We sell garden machines through dealers and assemble them on our own line. We want a mid-priced robotic lawn mower that works without a boundary wire, for owners who no longer want to mow or to bury cable.

1. Volume: 30,000 a year. Cost matters, but the mower must not feel cheap beside other mid-range machines.
2. Lawn: up to 800 m², mown once within a ten-hour day, recharging included. One charge lasts 2.4 hours of mowing.
3. Slopes up to 30%, on grass that may be wet.
4. Cut at least 180 mm wide. The owner sets the height by hand, without tools, from 25 to 50 mm in steps of 10 mm or finer.
5. It keeps to a mapped edge and avoids things left on the lawn. If it does touch something, it notices and stops pushing.
6. Safety to IEC 60335-2-107. A stop control is easy to find from above. Blades stand still within 2 s of a stop press or of the mower being lifted.
7. It lives outdoors all season in sun and rain, in air up to 40 °C, and is hosed clean: IPX5.
8. It must fit under the roof of our existing dock: at most 680 mm long, 430 mm wide and 280 mm high.
9. The dock gives 21 V at 2 A through two sprung fingers, 64 mm apart and 158 mm above the ground. They reach up to 45 mm back over the front edge of the mower.
10. At most 10 kg, so that one person can lift it with one hand.
11. Dealers change the battery and blades with ordinary hand tools, without opening the room that holds the electronics.
12. Our line works with hand-held screwdrivers and simple fixtures. Parts should go in from few directions and not need adjusting.

**Design reasoning**

## What the lawn and the dock ask for

I design for 8.7 kg, which leaves some of the 10 kg free.

- **Climbing 30% (16.7°):** the slope takes 8.7 × 9.81 × 0.287 = 24.5 N. Grass drag, taken as a tenth of the weight, adds 8.5 N. At a 100 mm wheel radius, 33 N is 3.3 N m, or 1.65 N m per wheel.
- **Area:** at 0.45 m/s with 140 mm of fresh grass per pass, it mows about 227 m² an hour. 800 m² takes 3.5 hours: two runs with one charge between them.
- **Energy:** 18 V × 6 Ah = 108 Wh. At a mean draw of 35 W that lasts 3.09 hours.
- **Collision:** ½ × 8.7 × 0.45² = 0.88 J.

## Choosing the layout

| Question | Chosen | Rejected, and why |
|---|---|---|
| Which end drives | Two Ø200 front wheels, two rear casters | Rear drive: the contacts would sit about 370 mm from the axle instead of 167, so a 1° heading error moves them 6.5 mm instead of 3. Small casters would also meet every edge first. |
| How the deck rises | Parallelogram, links 118 mm long | Single arm of that length: ±12.5 mm of height tilts the disc 6°, which is 21 mm across a 200 mm cut. Vertical slide: a bump 100 mm off its axis, at a friction of 0.3, needs 60 mm of guide plus the travel, all among wet clippings. |
| What cuts | Three small swinging blades | Rigid steel bar, 180 × 40 × 2: about 11 J at 2,500 rpm. One 3 g blade carries 0.7 J and folds back. |
| How it finds its way | Satellite position plus stereo camera | Satellites alone do not see a toy on the grass. |

The blade spindle stands 135 mm behind the axle. The blade circle is 200 mm across, and at least 25 mm remains between it and the swivelling casters. The body comes to 608 × 380 × 250 mm.

## One dry room, with the deck outside it

Tub and lid enclose the control, navigation and vision boards. A Ø5 foam cord lies in a 3 mm groove between them, closed by fourteen screws. The deck hangs in an upside-down pocket of the tub, so clippings stay outside. The blade motor has its own sealed cup.

Stop button, bumper and casters carry magnets, and Hall switches read them through closed walls. None of these moving parts needs a seal. The height shaft passes through a collar that is gasketed to the tub.

The vision computer makes 5 W. Its spreader reaches through a gasketed window to a finned sink in the open air under the shell. At an estimated 4.8 K/W the sink runs 24 K above the air.

## Drives

| Axis | Needed | Available |
|---|---|---|
| Each drive wheel | 1.65 N m on the slope | 3 N m rated, 6 peak |
| Blade spindle | Depends on the grass; to be tested | 0.23 N m rated, 0.35 peak |
| Height knob | Up to 0.5 N m: about 0.2 to raise a deck of roughly 1 kg, the rest for the ball that clicks at each height | A hand |

Each wheel has its own Ø12 shaft in two 6001 bearings, so the gearbox carries torque only. About two thirds of the weight rests on the drive wheels, 28 N each. With a shock factor of three, 85 N acts 44 mm outside the outer bearing. That bends the shaft with 85 × 44 / 170 = 22 MPa and loads the outer bearing with about 320 N. A side blow of 85 N at the tread adds 50 MPa and 540 N. Both sums stay well under the steel's yield strength of about 200 MPa and the bearing's static rating of 2.4 kN.

## Setting and floating the deck

The knob turns a drum cam with nine level lands, 5 mm and 40° apart, for cuts from 20 to 60 mm. Because the lands are level, the deck's weight cannot turn the knob. The deck only lies on the cam, so it can ride up over a bump until the cut is 70 mm. That leaves 30 mm of float at a 40 mm cut, but only 10 mm at 60.

## Touch, stop and lift

The bumper moves 12 mm back on three posts. Its two springs rise from about 17 to 52 N and so absorb (17 + 52) / 2 × 0.012 = 0.41 J. The motor brake must take most of the rest.

The stop button is 84 × 39 mm, on top. The hand hold is in the tail, so a normal lift unloads the casters first. They drop 6 mm, and that cuts the motors.

## Materials and processes

At 30,000 a year a mould for each plastic part is justified. In return the parts need draft, even walls and few side slides.

| Pieces | Material | Process |
|---|---|---|
| Tub, bumper bracket, wheel bodies, deck shield | PP-GF30 | Injection moulding; slides for the tub's motor bores |
| Lid | PC-ABS | Injection moulding |
| Shell, skirt, bumper, flap, rear cover, camera pod, wheel caps, knob, button | ASA, for the sun | Injection moulding |
| Motor mounts, motor cup and cap, links, blade disc | PA6-GF30 | Injection moulding; bearing seats bored |
| Hatches; magnet posts | PBT-GF30; ASA | Injection moulding |
| Caster housings, stem caps, hinge blocks, cam, bumper posts | Acetal, for sliding | Injection moulding; stem bores reamed |
| Caster wheels; treads and tyres | PP; TPE | Injection moulding; moulded onto their wheels |
| Wheel shafts | Stainless steel 303 | Turned, milled, ground |
| Caster arms; pivot pins | Stainless steel 304 | Bent rod; cold headed |
| Blades | Stainless steel 420 | Stamped, hardened, ground |
| Disc hub, height shaft | Aluminium 6061-T6 | Turned, anodised |
| Heat sink | Aluminium 6063-T6 | Extruded, sawn, anodised |
| Gaskets and pads; perimeter seal | Foam | Die cut; moulded |
| Charging contacts; ground plane | Brass C260; galvanised steel | Stamped |
| Springs; cable bellows; circuit boards; keypad film | Stainless steel 304; EPDM; FR4; PET | Coiled; moulded; etched and fitted; die cut |

Gearmotors, blade motor, battery, camera, computer, antenna, bearings, shaft seals and screws are bought.

## Leads, assembly and service

The blade lead leaves the dry room through a rubber bellows and hangs in a loop for the deck's travel. Leads between top and tub have loops long enough to lift the top 120 mm while they are plugged in.

Wheel drives go into the tub from the sides, then the deck with its links from below, followed by cam and shield, and the boards from above. Shell and lid are joined as one top, lowered on and screwed from below. Height knob, rear cover, skirt, casters, battery, bumper, wheels and blades follow. The battery comes out behind a hatch with four screws. Each blade hangs on one screw.

## Check against the brief

Two changes called for below, to lift sensing and treads, are still missing from the model that follows and hold up its release.

- **Volume:** the processes suit it, but mould cycles and the line's time per mower are still to be worked out. **Cost:** not costed; moulds, bought units and line time must be priced before release. **Feel:** to be judged on a sample beside other mid-range mowers.
- **800 m² in ten hours:** met on paper, about 7 hours with a 3.5-hour charge. **2.4 hours per charge:** to be tested. With 2.5 Ah cells a new pack run flat would give 2.57, and the way home and ageing take from that. So the pack has 3 Ah cells: 18 × 6 / 35 = 3.09 hours, or 2.47 with a fifth lost to age. The aged pack lasts 2.4 hours only up to a mean draw of 36 W, with the way home left out, so the draw must be measured while mowing. The larger cells cost more and charge half an hour longer.
- **30% slope:** torque met. Grip is missed: 33 N needs a friction of at least 0.6, and more nose-up, because weight moves to the casters. This is the price of front drive. Rubber on wet grass seldom grips that well, so the treads need sharper lugs that dig in, shaped by nose-up pull tests on wet turf; they may mark the lawn. Once stopped on a slope, the mower is held only by its shorted motors and gear friction; whether it creeps is to be tested.
- **Cut:** met, 200 mm wide, 20 to 60 mm high in 5 mm steps.
- **Mapped edge and obstacles:** to be tested. **Touch:** to be tested; if the brake is late, the bumper reaches its stops.
- **Stop control:** met, a red button of 84 × 39 mm on top, outside the flap.
- **Blades still within 2 s, and IEC 60335-2-107:** to be tested after a stop press or a lift by the hand hold, where I estimate under 1 s; missed when the nose or one side alone is lifted. That leaves at least one caster loaded, and the motors are cut only when both hang; an inertial sensor for this is still to be specified. It must cut the motors before a hand can reach the blades, yet not on a 30% slope; if tests show that it cannot, the drives, now screwed fast to the tub, must be hung so that lifted wheels drop and trip switches of their own. A hump that unloads both casters may stop the mower needlessly.
- **IPX5, sun and 40 °C air:** to be tested. The long foam seal between lid screws is the place to watch. Lithium-ion cells may usually be charged only up to about 45 °C, so the pack's temperature in the dock must be measured too.
- **Size:** met, 608 × 380 × 250 mm. **Mass:** met, 8.7 kg.
- **Dock:** met. The contacts are 64 mm apart, centred at 158 mm, and 35 mm behind the front edge.
- **Dealer service:** met for the blades. Met for the battery too, but with its hatch off only the snap-in battery socket closes the way into the dry room, so the mower must be dry first. **Assembly:** met, with screws, clips and press fits and nothing to adjust. Five magnets are glued, and the three blade inserts are melted in with a hot tip; neither suits a line of screwdrivers, so the moulders do both before delivery, at a small extra price.

design.py (build123d, millimetres) builds the pieces and their assembly, and ends with product, the parts list, where each made piece names the folder of its shop programs. Its other words: bodies: what moves as one, the first standing still; joins: how the copies of a body hold; joints: a tree, each at 0 in the pose drawn; holds_by: the pair that keeps a setting, or hand, or load; lifted: off the floor for this move; stops: copies that meet at the end of a range; loops: pins that close a linkage; couples: gears, screws, belts and cables; followers: pushed along until they touch; rolls: how it runs on the floor; springs: their two ends; cables: drawn only; order: each copy with the way it comes from, and how far; show: about six seconds of the product at work; along: threaded on before the wire is fixed; yearly: how many are made in a year; spec: the ratings, loads, sizes and flows of such a product; turn: leaves its place by turning; drives: what moves each axis. Part 1 of 4:

FILE: design.py
"""Wire-free robotic lawn mower: two driven front wheels, two casters and a floating three-blade deck.

The origin is on the ground under the middle of the drive axle; the nose points to +y.
"""

import math
from functools import cache

from build123d import *


SIDES = (-1, 1)


def mirrored(half):
    """A whole outline from its right half, listed from the tail to the nose."""
    return [*half, *[(-x, *rest) for x, *rest in reversed(half) if x]]


def pairs(*places):
    """Each place on the left and on the right."""
    return [(s * x, *rest) for x, *rest in places for s in SIDES]


def rect(x0, x1, y0, y1, radius=0):
    x0, x1 = sorted((x0, x1))
    return [(x0, y0, radius), (x1, y0, radius), (x1, y1, radius), (x0, y1, radius)]


def centred(width, length, radius=0, x=0, y=0):
    return rect(x - width / 2, x + width / 2, y - length / 2, y + length / 2, radius)


def polar(radius, angle, x=0, y=0):
    return x + radius * math.cos(math.radians(angle)), y + radius * math.sin(math.radians(angle))


def bearing(place):
    return math.degrees(math.atan2(place[1], place[0]))


def turned_about(corners, x, y, angle):
    """An outline turned by an angle and set down at x, y."""
    c, s = polar(1, angle)
    return [(x + c * u - s * v, y + s * u + c * v, *rest) for u, v, *rest in corners]


def bow(y, radius, angle, x, corner):
    """An arc across the centreline with its crown at y: its apex, and the corner where its tangent reaches x."""
    apex = y + radius * (1 / math.cos(math.radians(angle)) - 1)
    return (0, apex, abs(radius)), (x, apex - math.copysign(x, radius) * math.tan(math.radians(angle)), corner)


# Mouldings and their screws
DRAFT = 1
RIB_DRAFT = 0.6
SHUT_OFF = 3  # lean of the faces where cavity and core meet
WALL = 3  # tub, lid and bracket
SKIN = 2.5  # covers
GASKET, GASKET_SEAT = 3, 1.9  # gaskets of closed-cell foam, free and squeezed
LARGE, MEDIUM, SMALL, TINY = 4.2, 3.5, 2.9, 2.2  # thread-forming screws, ISO 7049 heads
SCREW_LENGTH = {LARGE: 16, MEDIUM: 13, SMALL: 9.5, TINY: 6.5}
PILOT = {LARGE: 3.3, MEDIUM: 2.8, SMALL: 2.3, TINY: 1.7}
CLEAR = {LARGE: 4.8, MEDIUM: 4.1, SMALL: 3.4}
BOSS = {LARGE: 8.4, MEDIUM: 7, SMALL: 5.8, TINY: 5}
SEAL_WASHER = 1  # under the heads of screws that pass into a sealed room
GROMMET_HOLE = 20  # every plug passes it, and a slit grommet then closes it round the lead
LEAD_IN = 0.6  # chamfer at the mouth of a seat
POWER_LEAD, SIGNAL_LEAD, WIRE = 5, 4, 2.5  # sheathed cables of several cores, and single ones
MAGNET_D, MAGNET_H, MAGNET_SEAT, MAGNET_BOSS = 8, 4, 8.1, 11.3
PCB = 1.6

# Drive wheels; stations are measured along the axle from the centreline
WHEEL_R = 100
TREAD_R, RIM_R, RIM_BORE = 91, 86, 83
TREAD_IN, TREAD_MID, TREAD_OUT = 144, 165, 186
LUGS, LUG_ROOT, LUG_TIP = 24, 7.5, 4
WHEEL_SPOKES = 5
HUB_IN, HUB_OUT, SHAFT_END = 138, 161, 174
SHAFT_SHOULDER = HUB_OUT - 0.2  # the washer comes to rest on steel, and only nips the hub
SHAFT_D, SHAFT_FLATS, SHAFT_COLLAR, SHAFT_THREAD = 12, 9, 15, 8
SHAFT_START, GEARBOX_FACE, GEARBOX_SPIGOT, MOTOR_END = 86, 99, 101, 12
WHEEL_BEARINGS, BEARING_SEAT = (101.2, 117), 27.96  # 6001-2RS, 12 x 28 x 8, pressed in and shut in by the spigot
GEARMOTOR_D, GEARBOX_PCD, MOTOR_HOLE = 42, 35, 44
MOUNT, MOUNT_SEAT, MOUNT_OUT = 65, 107, 131
MOUNT_WEB = 125
MOUNT_SCREWS = pairs((23.5, -23.5), (23.5, 23.5))
GEARBOX_SCREWS = [polar(GEARBOX_PCD / 2, 90 * k) for k in range(4)]
CAP_SEAT, CAP_CATCH, CAP_SPRING = 180, 6, 22  # degrees of rim that each catch and its spring take up

# Chassis tub and lid
FLOOR_Z, DECK_FLOOR_Z, RIM_Z = 94, 116, 142
TUB_PLAN = mirrored([(48, -367, 30), (142.5, -299, 12), (142.5, -238, 15), (123, -203, 15), (123, -41.5, 5), (106.8, -41.5, 8),
                     (106.8, 41.5, 8), (122.5, 41.5, 4.6), (111, 66, 15), (111, 84, 10), (126.5, 95, 8), (126.5, 121, 12)])
TUB_SIDE = [(-380, 160), (-380, FLOOR_Z), (-243, FLOOR_Z, 14), (-225, DECK_FLOOR_Z, 14), (-27.4, DECK_FLOOR_Z, 2), (-26.6, 73, 26),
            (10, 73, 8), (14, 76.5, 1), (39, 76.5, 4), (39.4, FLOOR_Z, 1), (140, FLOOR_Z), (140, 160)]
FLANGE, FLANGE_Z, NOSE_SEAT_Z = 7, 136.5, 136
SEAL_D, SEAL_INSET, GROOVE_W, GROOVE_DEEP = 5, -2, 5, 3  # a cord of closed-cell foam, soft enough for the spans between the lid's screws
LID_EARS = [(30, -378.5, -90), (119, -330, -54), (154, -268, 0), (134.5, -186, 0), (134.5, -96, 0), (122.5, 74, 0)]  # x, y, heading
NOSE_EAR = (70, 130, 90)  # it stands just outside the seal
NOSE_SCREW = 22  # its length; it passes the ears of tub and lid before it bites into the shell
SKIRT_KEYS = [(66, -351, -54)]
SKIRT_EARS = [(137, -147, 0), (137, -167, 0), (147, -226, 29), (92, -350, -54)]
GUARD = (118.8, 122.4, -183, -65)
GUARD_Z = 52
COMB_Y, COMB_PITCH, COMB_TEETH = -41, 6, 8
WELL_WALLS, WELL_BACK = (47, 81), -282  # of the two pockets for the hinge blocks
WELL_PLAN = mirrored([(30, -250.5, 40), (WELL_WALLS[0], -244, 4), *[(x, WELL_BACK, 1.5) for x in WELL_WALLS], (WELL_WALLS[1], -130, 8), (42, -86, 10)])
WELL_Z = 184
RAIL, WELL_RIB = (-255, 2.4, 3), (-246.5, 1.6, 5.5)  # on both walls of each pocket: y, width, and how far it stands out
LID_FRONT_Z, LID_TOP_Z = 172, 197
LID_SIDE = [(-390, 130), (140, 130), (140, 143.5), (85, LID_FRONT_Z, 20), (-60, LID_FRONT_Z, 4), (-66, LID_TOP_Z, 6),
            (-292, LID_TOP_Z, 10), (-312, LID_FRONT_Z, 10), (-390, LID_FRONT_Z)]
CAMERA_GROMMET, ANTENNA_GROMMET, CHARGE_GROMMET, RAIN_GROMMET = (0, 62), (0, -332), (-62, 64), (-34, -340)
TWIN_GROMMETS, TWIN_PITCH = [CHARGE_GROMMET, RAIN_GROMMET], 6  # each takes two wires

# Hatches and what lies behind them
BATTERY_Y, BATTERY_BOX_Z, BATTERY_LEDGE_Z = 62, 55, 61.4
BATTERY_HATCH, BATTERY_PANEL, BATTERY_SCREWS = (149, 90), (132, 65, 14), (129, 69)
BATTERY_BOX = (154, 95.5)
BREATHER, BREATHER_HOLE = (35, BATTERY_Y + BATTERY_BOX[1] / 2 + 0.3, 84), 6  # in the box's front wall
BATTERY, BATTERY_Z, BATTERY_ROOF_Z = (100, 70, 52), 60, 116  # two layers of five 18650 cells, with 11 mm over them for the board and the contacts
BATTERY_LEAD, BATTERY_SOCKET, BATTERY_SOCKET_Z, BATTERY_POLES = (37, 76), (8, 22), BATTERY_ROOF_Z + 9, (-5, 0, 5)
MODULE_Y, MODULE_LEDGE_Z = -319.5, 98.4
MODULE_HATCH, MODULE_PANEL, MODULE_SCREWS = (88, 71), (68, 51, 10), (74, 56)
RADIO, RADIO_Z, RADIO_ROOF_Z, RADIO_HOLE = (52, 38, 12), 97, 112, 12
PANEL_PROUD = 5
PAD, PAD_SEAT = 8, 5.5  # foam, free and squeezed

# Cutting deck, drawn at the middle cutting height
CUT_HEIGHT, CUT_LOW, CUT_HIGH, CUT_FLOAT = 40, 20, 60, 70
SPINDLE_Y = -135
DISC_R, DISC_CONE_R, DISC_CROWN_R, DISC_BOSS_D, DISC_PCD = 84, 59, 28.5, 18, 26
DISC_RIM_Z, DISC_CROWN_Z, BLADE_SEAT_Z, BLADE_INSERT = 42.5, 53, 41, (5, 8)
BLADE_PIVOT_R, BLADE_ANGLES, DISC_SCREW_ANGLES = 75, (90, 210, 330), (60, 180, 300)
BLADE_TIP, BLADE_HEEL, BLADE_W, BLADE_HOLE = 25, 11, 18, 5.6
BLADE_T, BLADE_BEVEL, BLADE_SCREW = 0.7, 20, 9
HUB_Z = DISC_CROWN_Z + SKIN
HUB_D, HUB_FLANGE, HUB_PILOT, HUB_PILOT_H, HUB_BORE = 36, 6.5, 12.9, 3, 8
HUB_PIN, HUB_PIN_Z = (3, 32), HUB_Z + HUB_FLANGE / 2  # the cross pin carries and drives the disc
SHIELD_Z, SHIELD_LIP_Z = 64, 47
SHIELD_PLAN = mirrored([(50, -234, 22), (72, -197, 30), (114, -181, 3), (114, -44, 2)])
CUP_R, CUP_FOOT_Z, CUP_PARTING_Z, CUP_TOP_Z = 33.2, SHIELD_Z + SKIN, 92, 128
CUP_SCREWS = [polar(39.5, 45 + 90 * k) for k in range(4)]
CAP_SCREWS = [polar(39.5, a) for a in (62, 118, 242, 298)]
MOTOR_Z, MOTOR_D, MOTOR_H = 73, 54, 46
MOTOR_SCREWS = [polar(20, 90 * k) for k in range(4)]
CAP_Z = CUP_TOP_Z + GASKET_SEAT
BELLOWS_Y, BELLOWS_Z, BELLOWS_HOLE, BELLOWS_LENGTH = -86.8, 171, 17, 28  # the blade motor's plug passes the hole

# Parallelogram
LINK_X, HINGE_Y, LINK_W = 64, -268, 9
LINK, LINK_EYE, PIVOT_Z, LINK_GAP = 118, 13, 106, 30
PIN_SET = 0.1  # the deck's weight takes up the play; pins and holes are set off by so much, so that it hangs level
PIN_D, PIN_HOLE, PIN_GRIP, PIN_GROOVE, PIN_TIP = 6, 6.2, 18.3, 5, 1.8  # groove for DIN 6799 5
PIN_HEAD, PIN_PLAY, PIN_GROOVE_W = (10, 1.8), 0.04, 0.75
CHEEK_IN, CHEEK_OUT, CHEEK_TOP_Z = 5, 9, PIVOT_Z + LINK_GAP + 7.5
BLOCK_W, BLOCK_FRONT, BLOCK_SCREW_Y, BLOCK_TAB_Z = 33, -249.5, -292, 104
BLOCK_PLAY = 0.05  # to the pocket's back and to its rails

# Height adjuster
KNOB_Y, KNOB_R, KNOB_Z = -203, 31, 215
CAM_RISE, CAM_PITCH, CAM_LAND = 5, 40, 14  # from one land of the drum cam to the next, in mm and degrees; degrees of each level land
CAM_LANDS = range((CUT_LOW - CUT_HEIGHT) // CAM_RISE, (CUT_HIGH - CUT_HEIGHT) // CAM_RISE + 1)
KNOB_TURN = CAM_PITCH * CAM_LANDS[-1]
CAM_R, CAM_WALL, CAM_Z, CAM_HUB_Z = 22.5, 3.5, 102, 130
FOLLOWER_D, FOLLOWER_TIP = 4, -52  # the nose of the motor cap
ADJUSTER_D, ADJUSTER_FLAT, ADJUSTER_TAPPED, ADJUSTER_Z = 12, 4.5, 12, (CAM_Z + WALL, 204)
ADJUSTER_BOSS_Z, ADJUSTER_GROOVE, KNOB_HUB_Z = 169, (9, 1.15), 191  # grooves for DIN 6799 9
WELL_TOP_Z = WELL_Z + WALL
ADJUSTER_CLIPS = (ADJUSTER_BOSS_Z - 0.3 - ADJUSTER_GROOVE[1], WELL_TOP_Z)
KNOB_RIB, KNOB_STOP_R, KNOB_STOP_W = 1.9, 20, 3
DETENT_R, DETENT_ANGLE, DETENT_Z, DETENT_BALL = 29.3, 30, 214.6, 5
DETENT = polar(DETENT_R, DETENT_ANGLE, y=KNOB_Y)

# Casters
CASTER_X, STEM_Y, TRAIL = 115.5, -284, 21
CASTER_R, CASTER_W, TYRE_W, CASTER_RIM_R, TYRE_RIBS = 35, 38, 33, 30.5, 24
ROD_D, ROD_BEND, ARM_REACH, ARM_Z = 8, 11, 32.5, 76
STEM_TOP_Z, SLEEVE_TOP_Z, CASTER_DROP, STEM_PIN_Z, STEM_PIN = 126, 112, 6, 122.5, 2.5
TOWER_Z, AXLE_END, CASTER_BEARING = 132, 16, 6  # 688-2RS bearings, 8 x 16 x 5
STEM_BORE = 8.2
CASTER_SCREWS = pairs((22.5, -9.5))

# Bumper
BUMPER_Z, BUMPER_KNEE_Z, BUMPER_TOP_Z, BUMPER_BACK_Y = 49, 84, 102, 118
BUMPER_FRONT, BUMPER_CHIN, BUMPER_INSIDE = (202, 281, 40, 189.5, 3), (186, 330, 32, 186, 3), (170, 226, 37, 144.6, 25)
BUMPER_SCREWS = pairs((160, 130), (60, 174))
BUMPER_DRAINS = (16, 47, 79)
BUMPER_TOWER_Z, BUMPER_TRAVEL, BUMPER_SWAY = 73, 12, 3  # back, and to each side
LUG_Z, SLOT_W = 60, 28
GUIDE_Z, GUIDE_TOP_Z, GUIDE_TAIL = 74, 77.2, 12.5  # the plate that hangs on each post, and how far it reaches behind it
SIDE_LUG = [(94, 51, 3), (134, 74, 8), (134, 175), (77, 175), (77, 122, 3), (81, 112, 3), (81, 66, 15)]
MIDDLE_LUG = [(-30, 123, 10), (30, 123, 10), (30, 180), (-30, 180)]
FORK_MOUTH = mirrored([(21, 118), (21, 122.5), (10, 123.5, 7), (13, 133)])
POSTS = [(-114.5, 106.5), (114.5, 106.5), (0, 137)]
POST_HEAD, POST_HEAD_Z = 26, GUIDE_Z - WALL
POST_SHANK, POST_BOSS, POST_SEAT_Z = 12, 21, GUIDE_TOP_Z + 0.2
POST_END_Z = POST_SEAT_Z + 4  # the shank sits so deep in the tub, and the screw only holds it in
POST_DRAIN, POST_DRAIN_HOLE = (0, POSTS[2][1] + POST_SHANK / 2, POST_END_Z + SKIN + 1.5), 4  # the middle boss is open to the rain, and drains forward at its floor
BUMPER_MAGNETS = pairs((90.5, 69))
MAGNET_POST_H = 30
SPRING_X, SPRING_Z, SPRING_Y, BUMPER_SPRING = 56, 84, 110.2, (12, 1.2, 59)  # outside, wire, fitted length

# Skirt
TAIL = bow(-406, -260, 29, 178, 97)
SKIRT_PLAN = mirrored([*TAIL, (190, -80)])
SKIRT_ENDS = mirrored([(200, -420), (200, -150), (184, -104, 3)])
SKIRT_Z, SKIRT_TOP_Z, SKIRT_COVE, SKIRT_STEP_Z, SKIRT_STEP = 43, 108, 28, 120.5, (154, -219)
SKIRT_RIBS = [(186, -158, 0), (184, -209, 0), (181.5, -260, 0), (161, -344, -37), (120, -376, -62)]  # x, y, heading
GRIP_W, GRIP_Z, GRIP_Y = 122, 66, -370.5
GRIP_DRAINS, GRIP_DRAIN = pairs((50, -400)), (4, 16)  # slots down the hand hold's rear wall let the rain out

# Shell and what it carries
SHELL_Z, SHELL_WALL = 104, 2.8
SHELL_PLAN = mirrored([*bow(-400, -254, 29, 172.5, 92), (178, -200, 600), *reversed(bow(187, 258, 39, 178, 38))])
SHELL_SIDES, SHOULDER = [(SHELL_Z, 0), (142, 0.9), (180, 3), (218, 13), (256, 33)], 15  # z, inset; radius
BELT_PLAN, BELT_SIDES = mirrored([*TAIL, (184, -200, 600), (184, -80)]), [(SHELL_Z, 0), (139, 0.8), (151, 8)]
ROOF = [  # y, height, half width of the spine, drop at the shoulder
    (215, 112, 46, 20), (170, 146, 50, 21), (125, 173, 55, 22), (80, 195, 61, 23), (35, 214, 67, 25), (-10, 228, 73, 28), (-55, 238, 77, 30), (-100, 245, 79, 32),
    (-145, 249, 80, 33), (-190, 250, 80, 33), (-235, 248.5, 80, 32), (-280, 245, 79, 31), (-325, 240, 77, 29), (-370, 232, 74, 27), (-415, 222, 70, 25)]
FENDER_R, FENDER_X, ARCH_R = 115, 137, 107
CONSOLE_Z, CONSOLE = 214, rect(-66, 66, -356, -72, 12)
SHELL_SCREWS, SHELL_PIN, KNOB_HOLE = pairs((58, -86), (58, -158), (58, -226)), (0, -162), 18
CONSOLE_DRAINS, SCOOP, SCOOP_Z = pairs((58, -180)), rect(-80, 80, -118, -88, 12), 226  # a finger gets under the flap through the scoops
KEYPAD_Y, KEYPAD, KEYPAD_Z, KEYPAD_SCREWS = -122, (96, 58), 202.7, pairs((43, -24), (43, 24))
KEYPAD_WINDOW = (101, 63, 5)  # in the lid: the keypad lies in the sealed room
KEYS, DISPLAY = pairs((10, -16), (30, -16)), (52, 21, 11)  # display: width, height, y
FLAP_Z, FLAP_HINGE, FLAP_TAIL, FLAP_NECK, FLAP_OPEN = 233, (-244, 243), 52, 12, 135
FLAP_CATCH, FLAP_CATCH_Z, FLAP_PIN = (0, -83), FLAP_Z - 1.5, (45.8, 20)  # two magnets hold the flap shut with 7 N; where its pins start, and their length
COVER_Y, COVER_SCREWS, RAIN_PINS, RAIN_Z, RAIN_PIN = -252, pairs((54, -264), (54, -343)), pairs((6, -345)), 235, 16
ANTENNA_Y, GROUND_PLANE_D, GROUND_PLANE_T, GROUND_PLANE_SCREWS, ANTENNA_LEAD = -296, 80, 0.8, pairs((32, 0)), (0, -31)
STOP_Y, STOP, STOP_TRAVEL, STOP_POSTS, STOP_MAGNET_Z, STOP_SPRING = -49.5, (84, 39), 6, pairs((28, 0)), 179, (11, 0.7, 14)
STOP_RIM_Z, STOP_DRAIN = 226, (33, 11.5, 3, 25.5, 13.5)  # the pocket's floor is open but for a cross: size, corner and place of each opening
STOP_GUIDE, STOP_GUIDE_Z = (11.7, 16.4), (178, 231)  # sleeve round the middle post, long enough to run dry: bore and outside, foot and top
POD_Z, POD_PLAN, POD_FRONT, VISOR_Z, POD_TOP_Z = 182, rect(-45, 45, 9, 114, 9), 99, 217, 236
POD_SCREWS, POD_TOWER_Z = pairs((27, 54)), 216
CAMERA_Y, CAMERA_Z, CAMERA_BASELINE, CAMERA_FOOT_Z, CAMERA_SCREWS = 84, 202, 50, 191, pairs((22, 69))
WINDOW, WINDOW_TAPE, LENS_HOLE = (76, 24, 4), 0.8, 14
CONTACTS, CONTACT_Z, CONTACT_W, CONTACT_T, CONTACT_SPAN = pairs((32, 156)), 162, 6.3, 0.8, 10.5  # the inner end is a 6.3 x 0.8 tab to DIN 46244

# Boards
CONTROL_AT, CONTROL, CONTROL_SCREWS = (0, -17.5, 128), (150, 125), [*pairs((68, -55.5), (68, -16.5), (42, 55.5)), (0, -12)]
NAVIGATION_AT, NAVIGATION, NAVIGATION_SCREWS = (0, -323, 124), (118, 48), pairs((54, -12), (54, 12))
# The computer hangs under the lid; its spreader reaches through a window to a sink in the open air
SINK_AT, SINK, SINK_SCREWS = (64, -26, LID_FRONT_Z + GASKET_SEAT), (76, 60, 28), pairs((34, -22), (34, 22))
SINK_FINS, SINK_COMB, SINK_BASE, SINK_FIN = 8, 60, 3, 1.6
SPREADER, SPREADER_H, GAP_PAD, GAP_PAD_SEAT = (34, 46), 8, 2, 1.5
COMPUTER_AT, COMPUTER, COMPUTER_SCREWS = (*SINK_AT[:2], SINK_AT[2] - GAP_PAD_SEAT - SPREADER_H - PCB), (50, 66), pairs((21, -29), (21, 29))
COMPUTER_SOCKETS = pairs((8.5, 30))
HALL, HALL_SCREWS, HALL_HOLE, HALL_PILOT = (18, 48), [(0, -19.5), (0, 19.5)], 2.5, 5.5
# The switches are surely on above 20.5 mT of a south pole and off below 9. At rest and at full travel they feel 26 and 1 (bumper), 25 and 7 (casters), 8 and 28 (stop button).
HALL_BOARDS = [*[(x, y + 3.5, FLOOR_Z + 7) for x, y in BUMPER_MAGNETS], *pairs((CASTER_X, STEM_Y, TOWER_Z + 7.5))]
STOP_HALL_Z = LID_FRONT_Z - 8
SOCKETS = {  # the middle of each keyed socket on its board
    "battery": (60, 54), "charger": (-59, 55), "computer": (0, 56), "left motor": (-68, 8), "right motor": (68, 8), "blade motor": (0, -54),
    "left bumper": (-68, 37), "right bumper": (68, 37), "left lift": (-54, -56), "right lift": (54, -56), "stop": (-35, -56), "keypad": (33, -56), "navigation": (-68, -36),
    "link": (-37, 18), "radio": (-37, -18), "rain": (-14, -18), "antenna": (0, -19), "hall": (0, -8), "keys": (42, 9),
}


# Sketches

def outline(corners, inset=0):
    """A closed line through corners (x, y, radius), moved inward by the inset."""
    corners = [(Vector(c[0], c[1]), c[2] if len(c) > 2 else 0) for c in corners]
    if sum(a.cross(b).Z for (a, _), (b, _) in zip(corners, corners[1:] + corners[:1])) < 0:
        corners.reverse()
    bends = []
    for k, (point, radius) in enumerate(corners):
        coming, going = (point - corners[k - 1][0]).normalized(), (corners[(k + 1) % len(corners)][0] - point).normalized()
        half = math.atan2(coming.cross(going).Z, coming.dot(going)) / 2
        inward, sense = Vector(0, 0, 1).cross(coming + going).normalized(), math.copysign(1, half)
        point += inward * (inset / math.cos(half))
        radius = max(radius - sense * inset, 0.4) if radius else 0
        reach = radius * math.tan(abs(half))
        bends.append((point - coming * reach, point + inward * (sense * radius * (1 / math.cos(half) - 1)), point + going * reach))
    edges = []
    for (start, middle, end), (following, _, _) in zip(bends, bends[1:] + bends[:1]):
        if (end - start).length > 1e-6:
            edges.append(Edge.make_three_point_arc(start, middle, end))
        if (following - end).length > 1e-6:
            edges.append(Edge.make_line(end, following))
    return Wire(edges)


def plan(corners, z=0, inset=0):
    return Face(outline(corners, inset)).moved(Pos(0, 0, z))


def side_view(corners, inset=0):
    """A sketch of (y, z, radius) on the centre plane."""
    return Plane.YZ * plan(corners, 0, inset)


def section(corners):
    """A sketch of (r, z, radius) to revolve about Z."""
    return Plane.XZ * plan(corners)


def slot(x, y, heading, length, width):
    """The outline of a slot that starts round x, y."""
    return turned_about(rect(-width / 2, length + width / 2, -width / 2, width / 2, width / 2 - 0.1), x, y, heading)


# Features

def prism(corners, z0, z1, draft=DRAFT, inset=0):
    """An outline at z0, extruded to z1 and narrowing on its way by the draft."""
    if draft < 0:
        return prism(corners, z1, z0, -draft, inset + abs(z1 - z0) * math.tan(math.radians(draft)))
    sketch, way = plan(corners, 0, inset), (0, 0, abs(z1 - z0))
    solid = Solid.extrude_taper(sketch, way, draft) if draft else Solid.extrude(sketch, way)
    return (solid if z1 > z0 else solid.mirror(Plane.XY)).moved(Pos(0, 0, z0))


def peg(x, y, z0, z1, d, draft=RIB_DRAFT):
    """A round post or hole from z0 to z1, of diameter d at z1 and wider at z0 by the draft."""
    plane, height = Plane((x, y, z0), z_dir=(0, 0, z1 - z0)), abs(z1 - z0)
    if not draft:
        return Solid.make_cylinder(d / 2, height, plane)
    return Solid.make_cone(d / 2 + height * math.tan(math.radians(draft)), d / 2, height, plane)


def rod(start, way, d, length):
    return Solid.make_cylinder(d / 2, length, Plane(start, z_dir=way))


def pad(outlines, z0, z1, draft=DRAFT, inset=0, mode=Mode.ADD):
    """Extrudes one outline, or a list of them, with draft."""
    add([prism(o, z0, z1, draft, inset) for o in (outlines if isinstance(outlines[0], list) else [outlines])], mode=mode)


def pocket(outlines, z0, z1, draft=DRAFT, inset=0):
    pad(outlines, z0, z1, draft, inset, Mode.SUBTRACT)


def bosses(places, z0, z1, d, draft=RIB_DRAFT, mode=Mode.ADD):
    add([peg(x, y, z0, z1, d, draft) for x, y, *_ in places], mode=mode)


def holes(places, z0, z1, d, draft=0):
    bosses(places, z0, z1, d, draft, Mode.SUBTRACT)


def pilot(x, y, mouth, bottom, screw):
    """The cored hole for a thread-forming screw; it narrows from its mouth."""
    return peg(x, y, mouth, bottom, PILOT[screw] - 2 * abs(bottom - mouth) * math.tan(math.radians(RIB_DRAFT)))


def pilots(places, mouth, bottom, screw):
    add([pilot(x, y, mouth, bottom, screw) for x, y, *_ in places], mode=Mode.SUBTRACT)


def lead_in(mouth, way, d, x=0, y=0):
    """The chamfer of a bore that runs up (1) or down (-1) from its mouth."""
    return peg(x, y, mouth, mouth + way * (LEAD_IN + 1), d - 2, 45)


def moved_by(places, x, y, *_):
    return [(x + u, y + v) for u, v in places]


def corner_screws(size, y):
    return pairs((size[0] / 2, y - size[1] / 2), (size[0] / 2, y + size[1] / 2))


def ear_tabs(ears):
    """The outlines of screw ears on both sides of the flange."""
    return [turned_about([(-8.5, -5.5), (5.5, -5.5, 5.4), (5.5, 5.5, 5.4), (-8.5, 5.5)], s * x, y, heading if s > 0 else 180 - heading) for x, y, heading in ears for s in SIDES]


def flatted(d, flats):
    """A round section with two flats."""
    with BuildSketch() as sketch:
        Circle(d / 2)
        Rectangle(flats, d + 2, mode=Mode.INTERSECT)
    return sketch.sketch


def keyed(z, play):
    """The section of a hole for the height shaft; its one flat lets cam and knob go on one way only."""
    with BuildSketch() as sketch:
        Circle(ADJUSTER_D / 2 + play)
        with Locations((ADJUSTER_FLAT + play, 0)):
            Rectangle(ADJUSTER_D, ADJUSTER_D + 2, align=(Align.MIN, Align.CENTER), mode=Mode.SUBTRACT)
    return sketch.sketch.moved(Pos(0, 0, z))


# Chassis

def tub_hull(inset):
    """The tub with its motor tunnel and battery box as a full body, smaller all round by the inset."""
    with BuildPart() as hull:
        pad(TUB_PLAN, RIM_Z + inset, 70, inset=inset - inset * math.tan(math.radians(DRAFT)))
        extrude(side_view(TUB_SIDE, inset), 160, both=True, mode=Mode.INTERSECT)
        pad(centred(*BATTERY_BOX, 9, y=BATTERY_Y), BATTERY_LEDGE_Z + inset if inset else BATTERY_BOX_Z, FLOOR_Z + 2 * inset + 1, -RIB_DRAFT, inset)
    return hull.part


def tub_rooms(grown):
    """The rooms that open downward (deck well, hinge tabs, battery, radio, caster towers), larger all round by so much."""
    tabs = [centred(19.6, 22, 2, s * LINK_X, BLOCK_SCREW_Y + 1.5) for s in SIDES]
    start = 1 if grown else -1
    return [
        prism(WELL_PLAN, FLOOR_Z + start, WELL_Z + grown, RIB_DRAFT, -grown),
        *[prism(tab, FLOOR_Z + start, BLOCK_TAB_Z + WALL + grown, DRAFT, -grown) for tab in tabs],
        prism(centred(BATTERY[0] + 4, BATTERY[1] + 2, 4, y=BATTERY_Y), BATTERY_LEDGE_Z + start, BATTERY_ROOF_Z + grown, RIB_DRAFT, -grown),
        prism(centred(*MODULE_HATCH, 6, y=MODULE_Y), FLOOR_Z + start, MODULE_LEDGE_Z + grown, DRAFT, -0.5 - grown),
        prism(centred(RADIO[0] + 2, RADIO[1] + 2, 3, y=MODULE_Y), FLOOR_Z + 2 * start, RADIO_ROOF_Z + grown, DRAFT, -grown),
        *[peg(s * CASTER_X, STEM_Y, FLOOR_Z + start, TOWER_Z + grown, 14.5 + 2 * grown) for s in SIDES],
    ]


@cache
def make_chassis_tub():
    battery_screws, module_screws = corner_screws(BATTERY_SCREWS, BATTERY_Y), corner_screws(MODULE_SCREWS, MODULE_Y)
    caster_screws = [p for s in SIDES for p in moved_by(CASTER_SCREWS, s * CASTER_X, STEM_Y)]
    block_screws = pairs((LINK_X, BLOCK_SCREW_Y))
    control = moved_by(CONTROL_SCREWS, *CONTROL_AT)
    boards = [  # place, foot and top of each board's boss
        *[(x, y, (BATTERY_ROOF_Z if y > 0 else DECK_FLOOR_Z) + 1, CONTROL_AT[2]) for x, y in control],
        *[(x, y, FLOOR_Z + 1, NAVIGATION_AT[2]) for x, y in moved_by(NAVIGATION_SCREWS, *NAVIGATION_AT)],
    ]
    hall_screws = [(x, y, at[2]) for at in HALL_BOARDS for x, y in moved_by(HALL_SCREWS, *at)]
    box_side, box_front = BATTERY_BOX[0] / 2, BATTERY_Y + BATTERY_BOX[1] / 2
    with BuildPart() as seat:  # the flat end of the motor tunnel
        pad(rect(MOUNT_SEAT - 3.6, MOUNT_SEAT + 5, -33.4, 33.4), FLANGE_Z + 1, WHEEL_R - 33, RIB_DRAFT)
        split(bisect_by=Plane.YZ.offset(MOUNT_SEAT), keep=Keep.BOTTOM)
        extrude(section([(MOUNT_SEAT - 1, FLANGE_Z - 1), (MOUNT_SEAT + 6.5, FLANGE_Z), (MOUNT_SEAT - 1, FLANGE_Z + 1)]), 33, both=True)
        add([peg(u, v, MOUNT_SEAT - 1, MOUNT_WEB, BOSS[LARGE]).moved(axle(1)) for u, v in MOUNT_SCREWS])
    with BuildPart() as tub:
        add(tub_hull(0))
        pad(TUB_PLAN, RIM_Z, FLANGE_Z, inset=-FLANGE)
        add([seat.part, seat.part.mirror(Plane.YZ)])
        # Bumper posts; the middle one stands outside the seal
        bosses(POSTS[:2], FLOOR_Z + 1, POST_SEAT_Z, POST_BOSS)
        bosses(POSTS[2:], RIM_Z, POST_SEAT_Z, POST_BOSS)
        pad(rect(-1.4, 1.4, box_front - 1, POSTS[2][1]), FLANGE_Z + 1, POST_END_Z + 2, RIB_DRAFT)
        # Ribs and beads round the battery box, and the keys that set the skirt in place
        pad([rect(x - 0.9, x + 0.9, box_front - 1, 119) for x in (-45, 45)], FLOOR_Z + 1, FLOOR_Z - 6)
        bosses(pairs((box_side + 0.2, 88)), FLOOR_Z + 1, GUIDE_Z, 3.6)
        bosses([(24, box_front + 2)], FLOOR_Z + 1, POST_END_Z, 4.4)
        pad(skirt_keys(), FLOOR_Z + 3, FLANGE_Z + 1, -RIB_DRAFT)
        add(tub_hull(WALL), mode=Mode.SUBTRACT)
        holes(POSTS[:2], FLOOR_Z + 5, POST_END_Z + SKIN, POST_BOSS - 5.4, RIB_DRAFT)
        holes(POSTS[2:], RIM_Z + 1, POST_END_Z + SKIN, POST_BOSS - 5.4, RIB_DRAFT)
        # Walls of the rooms that open downward
        well, *others = tub_rooms(WALL)
        add([well & Solid.extrude(side_view(TUB_SIDE[1:5] + [(-27.4, 200), (-380, 200)], 1).moved(Pos(-100, 0, 0)), (200, 0, 0)), *others])
        add([
            *[peg(x, y, BATTERY_LEDGE_Z + 1, BATTERY_LEDGE_Z + 13, BOSS[MEDIUM]) for x, y in battery_screws],
            *[peg(x, y, MODULE_LEDGE_Z + 1, MODULE_LEDGE_Z + 13, BOSS[MEDIUM]) for x, y in module_screws],
            *[peg(x, y, FLOOR_Z + 1, FLOOR_Z + 14, BOSS[MEDIUM]) for x, y in caster_screws],
            *[peg(x, y, BLOCK_TAB_Z + 4, BLOCK_TAB_Z + 19.5, BOSS[LARGE]) for x, y in block_screws],
            *[peg(x, y, POST_END_Z + 1, POST_END_Z + 16, BOSS[LARGE]) for x, y in POSTS],
            *[peg(x, y, foot, top, BOSS[SMALL]) for x, y, foot, top in boards],
            *[peg(x, y, FLOOR_Z + 1, top, BOSS[TINY]) for x, y, top in hall_screws],
        ])
        add(tub_rooms(0), mode=Mode.SUBTRACT)
        pocket(centred(*BATTERY_HATCH, 7, y=BATTERY_Y), BATTERY_BOX_Z - 1, BATTERY_LEDGE_Z, inset=-0.5)
        add([
            # Ribs that the battery and the radio are pressed against
            *[prism(centred(2, 50, x=x, y=BATTERY_Y), BATTERY_ROOF_Z + 1, BATTERY_Z + BATTERY[2]) for x in (-28, 0, 28)],
            *[prism(centred(2, 28, x=x, y=MODULE_Y), RADIO_ROOF_Z + 1, RADIO_Z + RADIO[2]) for x in (-16, 16)],
            # Bearing of the height shaft
            peg(0, KNOB_Y, WELL_Z + 1, ADJUSTER_BOSS_Z, 18),
            # Rails that each hinge block is wedged behind, the ribs ahead of them, and the lip at the back of the well
            *well_ribs(*RAIL), *well_ribs(*WELL_RIB),
            prism(mirrored([(15, -251.5), (9, -243, 10)]), WELL_Z + 1, WELL_Z - 2),
            # Blade guards and the grass comb
            *[prism(rect(s * GUARD[0], s * GUARD[1], *GUARD[2:]), DECK_FLOOR_Z + 1, GUARD_Z, RIB_DRAFT) for s in SIDES],
            *[prism(centred(2.2, 5, x=COMB_PITCH * (k - (COMB_TEETH - 1) / 2), y=COMB_Y), DECK_FLOOR_Z + 1, 102) for k in range(COMB_TEETH)],
            prism(centred(58, 2.2, y=COMB_Y + 3), DECK_FLOOR_Z + 1, 105),
            # Eyes that guide the bumper springs
            *[prism(centred(19, 2.8, x=s * SPRING_X, y=SPRING_Y + 7), FLOOR_Z + 1, SPRING_Z - 9.5) for s in SIDES],
        ])
        # Ears for the lid, the shell's nose and the skirt
        pad(ear_tabs([*LID_EARS, *SKIRT_EARS]), RIM_Z, RIM_Z - WALL)
        add([*[peg(x, y, RIM_Z, NOSE_SEAT_Z, 11) for x, y, _ in pairs(NOSE_EAR)],
             *[peg(x, y, RIM_Z - 1, skirt_seat(y), BOSS[LARGE]) for x, y, _ in pairs(*SKIRT_EARS)]])
        groove = Face(outline(TUB_PLAN, SEAL_INSET - GROOVE_W / 2), [outline(TUB_PLAN, SEAL_INSET + GROOVE_W / 2)])
        extrude(groove.moved(Pos(0, 0, RIM_Z - GROOVE_DEEP)), GROOVE_DEEP, dir=(0, 0, 1), mode=Mode.SUBTRACT)
        add([
            *[pilot(x, y, skirt_seat(y), skirt_seat(y) + 15, LARGE) for x, y, _ in pairs(*SKIRT_EARS)],
            *[peg(x, y, RIM_Z, skirt_seat(y) + 15, 4) for x, y, _ in pairs(*SKIRT_EARS)],
            *[peg(x, y, RIM_Z, NOSE_SEAT_Z, CLEAR[LARGE], 0) for x, y, _ in pairs(*LID_EARS, NOSE_EAR)],
            *[pilot(x, y, BATTERY_LEDGE_Z, BATTERY_LEDGE_Z + 11, MEDIUM) for x, y in battery_screws],
            *[pilot(x, y, MODULE_LEDGE_Z, MODULE_LEDGE_Z + 11, MEDIUM) for x, y in module_screws],
            *[pilot(x, y, FLOOR_Z, FLOOR_Z + 12, MEDIUM) for x, y in caster_screws],
            *[pilot(x, y, BLOCK_TAB_Z + WALL, BLOCK_TAB_Z + 17.5, LARGE) for x, y in block_screws],
            *[peg(x, y, POST_SEAT_Z, POST_END_Z, POST_SHANK) for x, y in POSTS],
            *[pilot(x, y, POST_END_Z, POST_END_Z + 14, LARGE) for x, y in POSTS],
            *[pilot(x, y, top, max(foot + 1, top - 15), SMALL) for x, y, foot, top in boards],
            *[pilot(x, y, top, top - HALL_PILOT, TINY) for x, y, top in hall_screws],
            peg(0, KNOB_Y, WELL_TOP_Z, ADJUSTER_BOSS_Z, ADJUSTER_D + 0.25, 0), lead_in(ADJUSTER_BOSS_Z, 1, ADJUSTER_D + 0.25, y=KNOB_Y),
            prism(centred(*BATTERY_SOCKET, 0, *BATTERY_LEAD), BATTERY_ROOF_Z - 1, BATTERY_ROOF_Z + 4, 0, -0.15),
            peg(0, MODULE_Y, RADIO_ROOF_Z - 1, RADIO_ROOF_Z + 4, RADIO_HOLE, 0),
            *[core for cores, _ in tub_side_cores() for core in cores],
        ], mode=Mode.SUBTRACT)
    return tub.part


def well_ribs(y, width, reach):
    """Upright ribs on both walls of both hinge pockets; they thicken upward, and their feet are chamfered."""
    with BuildPart() as rib:
        pad(rect(-1.8, reach, -width / 2, width / 2, 0.7), FLOOR_Z + LEAD_IN, WELL_Z + 1, -RIB_DRAFT)
        pad(rect(-1.8, reach, -width / 2, width / 2, 0.7), FLOOR_Z + LEAD_IN, FLOOR_Z, 30)
    return [rib.part.moved(Location((s * x, y, 0), (0, 0, 0 if s * way > 0 else 180))) for x, way in zip(WELL_WALLS, (1, -1)) for s in SIDES]


def skirt_keys():
    return [turned_about(rect(-1, 5, -0.9, 0.9), s * x, y, heading if s > 0 else 180 - heading) for x, y, heading in SKIRT_KEYS for s in SIDES]


def tub_side_cores():
    """The holes across the tub's pull, each set with the way it opens: motor bores, spring eyes, the seats of breather and bellows, and the middle post's drain."""
    motor = lambda s: [(peg(0, 0, 101, MOUNT_SEAT + 1, MOTOR_HOLE, 0) + lead_in(MOUNT_SEAT, -1, MOTOR_HOLE)).moved(axle(s)),
                       *[peg(u, v, MOUNT_WEB + 1, MOUNT_SEAT + 0.5, PILOT[LARGE], 0).moved(axle(s)) for u, v in MOUNT_SCREWS]]
    return [(motor(-1), (-1, 0, 0)), (motor(1), (1, 0, 0)),
            *[([rod((s * SPRING_X, SPRING_Y + 4, SPRING_Z), (0, 1, 0), BUMPER_SPRING[0] + 0.6, 80)], (0, 1, 0)) for s in SIDES],
            ([rod(Vector(BREATHER) - (0, WALL + 1, 0), (0, 1, 0), BREATHER_HOLE, 80), rod(POST_DRAIN, (0, 1, 0), POST_DRAIN_HOLE, 40)], (0, 1, 0)),
            ([rod((0, BELLOWS_Y - 2, BELLOWS_Z), (0, 1, 0), BELLOWS_HOLE, 300)], (0, 1, 0))]


def skirt_seat(y):
    return SKIRT_STEP_Z if y > SKIRT_STEP[1] else SKIRT_TOP_Z


def axle(side):
    """The frame of one wheel drive: z runs outward along the axle."""
    return Location((0, 0, WHEEL_R), (0, 90 * side, 0))


def lid_hull(inset):
    with BuildPart() as hull:
        pad(TUB_PLAN, RIM_Z - inset, LID_TOP_Z + 2, inset=inset)
        extrude(side_view(LID_SIDE, inset), 160, both=True, mode=Mode.INTERSECT)
    return hull.part


def keypad_window():
    return prism(centred(*KEYPAD_WINDOW, y=KEYPAD_Y), CONSOLE_Z - SHELL_WALL - GASKET_SEAT, LID_TOP_Z - WALL, -RIB_DRAFT)


@cache
def make_chassis_lid():
    stop_hall = moved_by([(v, u) for u, v in HALL_SCREWS], 0, STOP_Y)
    computer, sink = moved_by(COMPUTER_SCREWS, *COMPUTER_AT), moved_by(SINK_SCREWS, *SINK_AT)
    under_console, under_front = CONSOLE_Z - SHELL_WALL, LID_FRONT_Z - WALL
    with BuildPart() as lid:
        add(lid_hull(0))
        pad(TUB_PLAN, RIM_Z, RIM_Z + WALL, inset=-FLANGE)
        pad(ear_tabs(LID_EARS), RIM_Z, RIM_Z + WALL)
        add(lid_hull(WALL), mode=Mode.SUBTRACT)
        add([
            *[peg(x, y, RIM_Z + 1, RIM_Z + 14, BOSS[LARGE]) for x, y, _ in pairs(*LID_EARS)],
            *[peg(x, y, RIM_Z, RIM_Z + WALL, 11) for x, y, _ in pairs(NOSE_EAR)],
            *[peg(x, y, LID_TOP_Z - 1, under_console, BOSS[LARGE]) for x, y in SHELL_SCREWS],
            peg(*SHELL_PIN, LID_TOP_Z - 1, CONSOLE_Z, 4.2),  # it sets the shell in place
            *[peg(x, y, under_front + 1, STOP_HALL_Z, BOSS[TINY]) for x, y in stop_hall],
            *[peg(x, y, under_front + 1, COMPUTER_AT[2] + PCB, BOSS[TINY]) for x, y in computer],
            *[peg(x, y, under_front + 1, end, BOSS[SMALL]) for x, y in sink for end in (SINK_AT[2], SINK_AT[2] - 9.5)],
            # Frame that seals on the console round the keypad, and collar that seals on the deck well round the height shaft
            prism(centred(*KEYPAD_WINDOW, y=KEYPAD_Y), under_console - GASKET_SEAT, LID_TOP_Z - 1, -RIB_DRAFT, -SKIN),
            peg(0, KNOB_Y, LID_TOP_Z - 1, WELL_TOP_Z + GASKET_SEAT, 33),
        ])
        add(keypad_window(), mode=Mode.SUBTRACT)
        pocket(centred(*SPREADER, 1, *SINK_AT[:2]), under_front, LID_FRONT_Z, 0, -1)
        holes([(0, KNOB_Y)], WELL_TOP_Z, LID_TOP_Z - WALL, 27, DRAFT)
        holes([(0, KNOB_Y)], LID_TOP_Z - 4, LID_TOP_Z, 19)
        pilots(pairs(*LID_EARS), RIM_Z, RIM_Z + 14, LARGE)
        pilots(SHELL_SCREWS, under_console, LID_TOP_Z - 0.5, LARGE)
        pilots(stop_hall, STOP_HALL_Z, STOP_HALL_Z + HALL_PILOT, TINY)
        pilots(computer, COMPUTER_AT[2] + PCB, COMPUTER_AT[2] + PCB + HALL_PILOT, TINY)
        pilots(sink, SINK_AT[2], SINK_AT[2] - 7.5, SMALL)
        holes(pairs(NOSE_EAR), RIM_Z, RIM_Z + WALL, CLEAR[LARGE])
        holes([CAMERA_GROMMET, ANTENNA_GROMMET, *TWIN_GROMMETS], under_front, LID_FRONT_Z, GROMMET_HOLE)
    return lid.part


def make_perimeter_seal():
    path = outline(TUB_PLAN, SEAL_INSET)
    with BuildPart() as seal:
        with BuildSketch(Plane(path @ 0, x_dir=(0, 0, 1), z_dir=path % 0)):
            Circle(SEAL_D / 2)
        sweep(path=path)
    return seal.part


def hatch(size, panel, screws):
    """A hatch with a dished panel; its inner face is z = 0."""
    with BuildPart() as plate:
        pad(centred(*size, 6.5), 0, -SKIN)
        pad(centred(*panel), -SKIN, -SKIN - PANEL_PROUD, 20)
        pocket(centred(*panel), 0, -PANEL_PROUD, 20, 1.8)
        bosses(corner_screws(screws, 0), 0, GASKET_SEAT, 7)  # they limit the gasket's squeeze
        holes(corner_screws(screws, 0), -SKIN - PANEL_PROUD, -SKIN + 0.8, 8.6, DRAFT)
        holes(corner_screws(screws, 0), -SKIN, GASKET_SEAT, CLEAR[MEDIUM])
    return plate.part


def make_battery_hatch():
    return hatch(BATTERY_HATCH, BATTERY_PANEL, BATTERY_SCREWS)


def make_module_hatch():
    return hatch(MODULE_HATCH, MODULE_PANEL, MODULE_SCREWS)


def flat(sketch, thickness):
    with BuildPart() as sheet:
        extrude(sketch, thickness, dir=(0, 0, 1))
    return sheet.part


def circle(d, x=0, y=0):
    return {"d": d, "at": [x, y]}


def hatch_gasket(size, screws, rim, corner):
    x, y = size[0] / 2 - rim, size[1] / 2 - rim
    window = mirrored([(x - corner, -y, 4), (x, corner - y, 4), (x, y - corner, 4), (x - corner, y, 4)])
    return GASKET, centred(*size, 6.5), window, *[circle(7.4, *at) for at in corner_screws(screws, 0)]


BLANKS = {  # thickness, outline and openings of each die-cut piece
    "battery gasket": hatch_gasket(BATTERY_HATCH, BATTERY_SCREWS, 8, 16),
    "module gasket": hatch_gasket(MODULE_HATCH, MODULE_SCREWS, 7, 12),
    "mount gasket": (GASKET, centred(MOUNT, MOUNT, 4), centred(57, 57, 2)),
    "cup gasket": (GASKET, circle(2 * CUP_R + 1.6), circle(2 * CUP_R - 7.2)),
    "well gasket": (GASKET, circle(36), circle(24)),
    "pod gasket": (GASKET, mirrored([(45, 9, 8), (45, POD_FRONT + 1.5, 1)]), mirrored([(41, 13, 4), (41, POD_FRONT - 4, 1)])),
    "keypad gasket": (GASKET, centred(KEYPAD_WINDOW[0] + 7, KEYPAD_WINDOW[1] + 7, 8.5), centred(KEYPAD_WINDOW[0] - 1, KEYPAD_WINDOW[1] - 1, 4.5)),
    "sink gasket": (GASKET, centred(SPREADER[0] + 14, SPREADER[1] + 13, 5), centred(SPREADER[0] + 3, SPREADER[1] + 3, 2)),
    "battery pad": (PAD, centred(60, 40, 5)),
    "radio pad": (PAD, centred(46, 32, 4)),
    "window tape": (WINDOW_TAPE, centred(*WINDOW), *[circle(LENS_HOLE + 2, s * CAMERA_BASELINE / 2) for s in SIDES]),
    "keypad film": (0.2, centred(*KEYPAD, 6)),
    "ground plane": (GROUND_PLANE_T, circle(GROUND_PLANE_D), circle(8, *ANTENNA_LEAD), *[circle(CLEAR[SMALL], *at) for at in GROUND_PLANE_SCREWS]),
}


def die_cut(name):
    thickness, *shapes = BLANKS[name]
    edge, *openings = [Wire.make_circle(s["d"] / 2, Plane((*s["at"], 0))) if isinstance(s, dict) else outline(s) for s in shapes]
    return flat(Face(edge, openings), thickness)


def make_battery_gasket():
    return die_cut("battery gasket")


def make_module_gasket():
    return die_cut("module gasket")


def make_mount_gasket():
    return die_cut("mount gasket")


def make_cup_gasket():
    return die_cut("cup gasket")


def make_well_gasket():
    return die_cut("well gasket")


def make_pod_gasket():
    return die_cut("pod gasket")


def make_keypad_gasket():
    return die_cut("keypad gasket")


def make_sink_gasket():
    return die_cut("sink gasket")


def make_battery_pad():
    return die_cut("battery pad")


def make_radio_pad():
    return die_cut("radio pad")


def make_window_tape():
    return die_cut("window tape")


def make_keypad_film():
    return die_cut("keypad film")


def make_ground_plane():
    return die_cut("ground plane")


# Skirt

def skirt_hull(inset):
    """The skirt as a full body with its cove, smaller by the inset."""
    with BuildPart() as hull:
        pad(SKIRT_PLAN, SKIRT_Z - inset, SKIRT_TOP_Z - inset, inset=inset)
        fillet(hull.edges().group_by(Axis.Z)[-1].filter_by(lambda e: e.center().Y < -90), SKIRT_COVE - inset)
        pad(centred(2 * SKIRT_STEP[0] + 2 * SKIN, 200, 6, y=SKIRT_STEP[1] - SKIN + 100), SKIRT_TOP_Z - 8, SKIRT_STEP_Z - inset, inset=inset)
        pad(SKIRT_ENDS, SKIRT_Z - inset, SKIRT_STEP_Z + 1, inset=inset, mode=Mode.INTERSECT)
    return hull.part


def grip(inset):
    """The hand hold in the tail."""
    with BuildPart() as hold:
        loft([plan(rect(-GRIP_W / 2, GRIP_W / 2, -420, GRIP_Y, 4), GRIP_Z + inset, inset), plan(rect(-GRIP_W / 2 - 22, GRIP_W / 2 + 22, -420, GRIP_Y + 1, 4), SKIRT_TOP_Z + 1, inset)], ruled=True)
    return hold.part

def skirt_openings():
    """The way for the tub and its keys, and the open front."""
    return [prism(TUB_PLAN, SKIRT_STEP_Z + 2, FLOOR_Z, -SHUT_OFF, -0.8), prism(rect(-174, 174, -112, -30), SKIRT_Z - 5, SKIRT_STEP_Z + 2, SHUT_OFF),
            *[prism(key, SKIRT_STEP_Z + 2, FLOOR_Z, -SHUT_OFF, -0.1) for key in skirt_keys()]]


@cache
def make_skirt():
    with BuildPart() as room:
        add(skirt_hull(SKIN))
        add(grip(0), mode=Mode.SUBTRACT)
        for x, y, heading in SKIRT_RIBS:
            for s in SIDES:
                at = (s * x, y, heading if s > 0 else 180 - heading)
                loft([plan(turned_about(rect(-4.5, 6, -0.5, 0.5), *at), SKIRT_Z + 2), plan(turned_about(rect(-40, 7, -1.2, 1.2), *at), SKIRT_STEP_Z - 1)], ruled=True, mode=Mode.SUBTRACT)
    with BuildPart() as hollow:  # the hand hold keeps a low rear wall
        pad(SKIRT_PLAN, GRIP_Z, 86, -RIB_DRAFT, 3.7)
        pad(centred(300, 100, y=-390), 86, SKIRT_STEP_Z, 0)
        pad([centred(*GRIP_DRAIN, 0, *at) for at in GRIP_DRAINS], GRIP_Z, SKIRT_TOP_Z, -DRAFT)
        add(grip(SKIN), mode=Mode.INTERSECT)
    with BuildPart() as skirt:
        add(skirt_hull(0))
        add([room.part, hollow.part, *skirt_openings()], mode=Mode.SUBTRACT)
        holes(pairs(*SKIRT_EARS), SKIRT_TOP_Z - SKIN, SKIRT_STEP_Z, CLEAR[LARGE])
    return skirt.part


# Bumper

def bumper_plan(front):
    apex, tip = bow(*front)
    inner_apex, heel = bow(*BUMPER_INSIDE)
    return mirrored([inner_apex, (heel[0], BUMPER_BACK_Y, heel[2]), (tip[0], BUMPER_BACK_Y, 1.5), tip, apex])


def bumper_hull(inset):
    with BuildPart() as hull:
        loft([plan(bumper_plan(BUMPER_CHIN), BUMPER_Z + inset, 1.2 + inset), plan(bumper_plan(BUMPER_FRONT), BUMPER_KNEE_Z, 0.35 + inset),
              plan(bumper_plan(BUMPER_FRONT), BUMPER_TOP_Z + inset, inset)], ruled=True)
    return hull.part


def behind_bumper(half_width, ahead, z0, z1):
    """The room behind the bumper's inner arc, widening upward."""
    apex, corner = bow(BUMPER_INSIDE[0] + ahead, BUMPER_INSIDE[1] + ahead, BUMPER_INSIDE[2], half_width, 0)
    return prism(mirrored([(half_width, 0), corner, apex]), z0, z1, -SHUT_OFF)


def bumper_notch():
    return behind_bumper(143.5, 6, LUG_Z, BUMPER_TOP_Z + 1)


def bumper_drains():
    crown, radius = BUMPER_INSIDE[:2]
    return [prism(centred(2, 9, x=s * x, y=crown - radius + math.sqrt(radius**2 - x**2) + 1.5), BUMPER_Z - 1, BUMPER_Z + 5, 3) for x in BUMPER_DRAINS for s in SIDES]


@cache
def make_bumper():
    with BuildPart() as room:
        add(bumper_hull(SKIN))
        bosses(BUMPER_SCREWS, BUMPER_Z, BUMPER_TOWER_Z, 13.4, mode=Mode.SUBTRACT)
    with BuildPart() as bumper:
        add(bumper_hull(0))
        add([room.part, bumper_notch(), *bumper_drains()], mode=Mode.SUBTRACT)
        holes(BUMPER_SCREWS, BUMPER_Z, BUMPER_TOWER_Z - SKIN, 8.6, RIB_DRAFT)
        holes(BUMPER_SCREWS, BUMPER_TOWER_Z - SKIN, BUMPER_TOWER_Z, CLEAR[LARGE])
    return bumper.part


def lug_windows():
    """The openings that the posts go in through: slanted in the side lugs, open to the rear in the middle one."""
    windows = [slot(*POSTS[0], -45, 15, SLOT_W), slot(*POSTS[1], -135, 15, SLOT_W), slot(*POSTS[2], 0, 0, SLOT_W), FORK_MOUTH]
    return [prism(window, LUG_Z - 1, LUG_Z + WALL, SHUT_OFF) for window in windows]


def tunnels():
    """The room that each post's head moves in, between lug and guide plate; it widens toward the rear."""
    reach, ahead = POST_HEAD / 2 + BUMPER_SWAY + 0.3, POST_HEAD / 2 + BUMPER_TRAVEL
    mouth = rect(-reach, reach, LUG_Z + WALL - 0.2, GUIDE_Z)
    tunnel = prism(mouth, -20, 130, -0.52, 20 * math.tan(math.radians(0.52))).rotate(Axis.X, 90)
    return [tunnel.moved(Pos(x, y + ahead, 0)) & behind_bumper(170, 1.5, LUG_Z, BUMPER_TOP_Z) for x, y in POSTS]


def guide_slot(x, y):
    """The way of a post in its guide plate, with a V at each end. The springs centre it in the rear one, and a push from the side cams the bumper back."""
    return moved_by_corners(mirrored([(0, 0, 0.05), (BUMPER_SWAY, BUMPER_SWAY, 0.05), (BUMPER_SWAY, BUMPER_TRAVEL - BUMPER_SWAY, 0.05), (0, BUMPER_TRAVEL, 0.05)]), y, x)


def spring_cores():
    return [rod((s * SPRING_X, SPRING_Y + BUMPER_SPRING[2], SPRING_Z), (0, -1, 0), BUMPER_SPRING[0] + 0.6, 170) for s in SIDES]


@cache
def make_bumper_bracket():
    lugs = [[(s * x, *rest) for x, *rest in SIDE_LUG] for s in SIDES] + [MIDDLE_LUG]
    deck_z, seat_y = BUMPER_TOP_Z - WALL, SPRING_Y + BUMPER_SPRING[2]
    with BuildPart() as wall:
        add(behind_bumper(140, WALL, LUG_Z, BUMPER_TOP_Z))
        add(behind_bumper(170, 0, LUG_Z - 1, BUMPER_TOP_Z + 1), mode=Mode.SUBTRACT)
    (x, y), (_, middle_y) = POSTS[1:]
    side_guide = [(x - 9, y - GUIDE_TAIL, 3), (x + 25, y - GUIDE_TAIL), (x + 25, 180), (x - 19.5, 180), (x - 19.5, y + 6), (x - 15, y + 6), (x - 15, y - 3, 3)]
    guides = [*[[(s * u, *rest) for u, *rest in side_guide] for s in SIDES], rect(-19.5, 19.5, middle_y - GUIDE_TAIL, 180)]
    with BuildPart() as hollows:
        pad(lugs, LUG_Z + 11, LUG_Z + WALL, inset=2.1)
        pad(rect(15 - x, x - 15, 0, 190), LUG_Z, BUMPER_TOP_Z, 0, mode=Mode.INTERSECT)
    with BuildPart() as arms:
        pad(lugs, LUG_Z, LUG_Z + 11)
        add(hollows.part, mode=Mode.SUBTRACT)
        add([prism(guide, LUG_Z, GUIDE_TOP_Z) & prism(lug, LUG_Z, GUIDE_TOP_Z) for guide, lug in zip(guides, lugs)])
        add([*tunnels(), *lug_windows()], mode=Mode.SUBTRACT)
        add(behind_bumper(139, 1.5, LUG_Z - 1, BUMPER_TOP_Z), mode=Mode.INTERSECT)
    with BuildPart() as bracket:
        add([wall.part, *arms.part.solids()])
        pad(bumper_plan(BUMPER_FRONT), deck_z, BUMPER_TOP_Z, inset=SKIN + 0.7)
        bosses(BUMPER_SCREWS, deck_z + 1, BUMPER_TOWER_Z, BOSS[LARGE])
        pad([rect(s * (SPRING_X - 6), s * (SPRING_X + 10), seat_y - 0.4, seat_y + 2.4) for s in SIDES], deck_z + 1, SPRING_Z - 8, RIB_DRAFT)  # spring seats
        pilots(BUMPER_SCREWS, BUMPER_TOWER_Z, BUMPER_TOWER_Z + 14.5, LARGE)
        holes(BUMPER_SCREWS, BUMPER_TOP_Z, BUMPER_TOWER_Z + 14.5, 4, RIB_DRAFT)
        # The slots are the bumper's guide and its stops
        pocket([guide_slot(*at) for at in POSTS], GUIDE_Z - 0.5, GUIDE_TOP_Z, 0, -POST_SHANK / 2 - 0.02)
        holes(BUMPER_MAGNETS, LUG_Z, LUG_Z + WALL, CLEAR[MEDIUM])
        add(spring_cores(), mode=Mode.SUBTRACT)
    return bracket.part


def make_bumper_post():
    """The origin is on the underside of its head."""
    head, shank, end = POST_HEAD / 2, POST_SHANK / 2, POST_END_Z - POST_HEAD_Z
    with BuildPart() as post:
        revolve(section([(4.5, -0.8), (5.8, -0.8), (6.2, 0), (head - 0.1, 0, 1.2), (head, WALL), (shank, WALL), (shank - 0.07, end - LEAD_IN), (shank - LEAD_IN, end),
                         (CLEAR[LARGE] / 2, end), (CLEAR[LARGE] / 2, end - WALL), (4.3, end - WALL)]), Axis.Z)
    return post.part


def make_magnet_post():
    top, seat = MAGNET_POST_H, MAGNET_POST_H - MAGNET_H
    with BuildPart() as post:
        revolve(section([(0, 0), (4, 0), (4.2, 12), (MAGNET_BOSS / 2, seat - 2), (MAGNET_BOSS / 2 + 0.1, top), (MAGNET_SEAT / 2 + 0.04, top), (MAGNET_SEAT / 2, seat), (3.2, seat), (1.8, 11), (0, 11)]), Axis.Z)
        pilots([(0, 0)], 0, 11, MEDIUM)
    return post.part


# Shell

@cache
def roof(depth):
    """All that lies under the roof, lowered square to itself by the depth: a raised spine between two sloping flanks."""
    sections, stations = [], [0, 37, 64, 74, 84, 94, 106, 160, 198]
    for k, (y, top, spine, drop) in enumerate(ROOF):
        before, after = ROOF[max(k - 1, 0)], ROOF[min(k + 1, len(ROOF) - 1)]
        top -= depth * math.hypot(1, (after[1] - before[1]) / (after[0] - before[0]))
        falls = [(0, 0), (spine / 2, 0.5), (spine - 10, 1.7), (spine, 2.8), (spine + 10, 6), (spine + 20, 9), (spine + 32, 10.6), (160, 0.66 * drop), (198, drop)]
        points = [Vector(x, y, top - fall) for x, fall in [*[(-x, fall) for x, fall in falls[:0:-1]], *falls]]
        crown = Edge.make_spline(points, parameters=[*[-u for u in stations[:0:-1]], *stations])
        feet = [points[-1], Vector(198, y, 70), Vector(-198, y, 70), points[0]]
        sections.append(Wire([crown, *[Edge.make_line(a, b) for a, b in zip(feet, feet[1:])]]))
    return Solid.make_loft(sections)


def barrel(radius, x0, x1):
    return rod((x0, 0, WHEEL_R), (x1 - x0, 0, 0), 2 * radius, abs(x1 - x0))


def wheel_arches():
    return [barrel(ARCH_R, s * (FENDER_X + 4), s * 240) for s in SIDES]
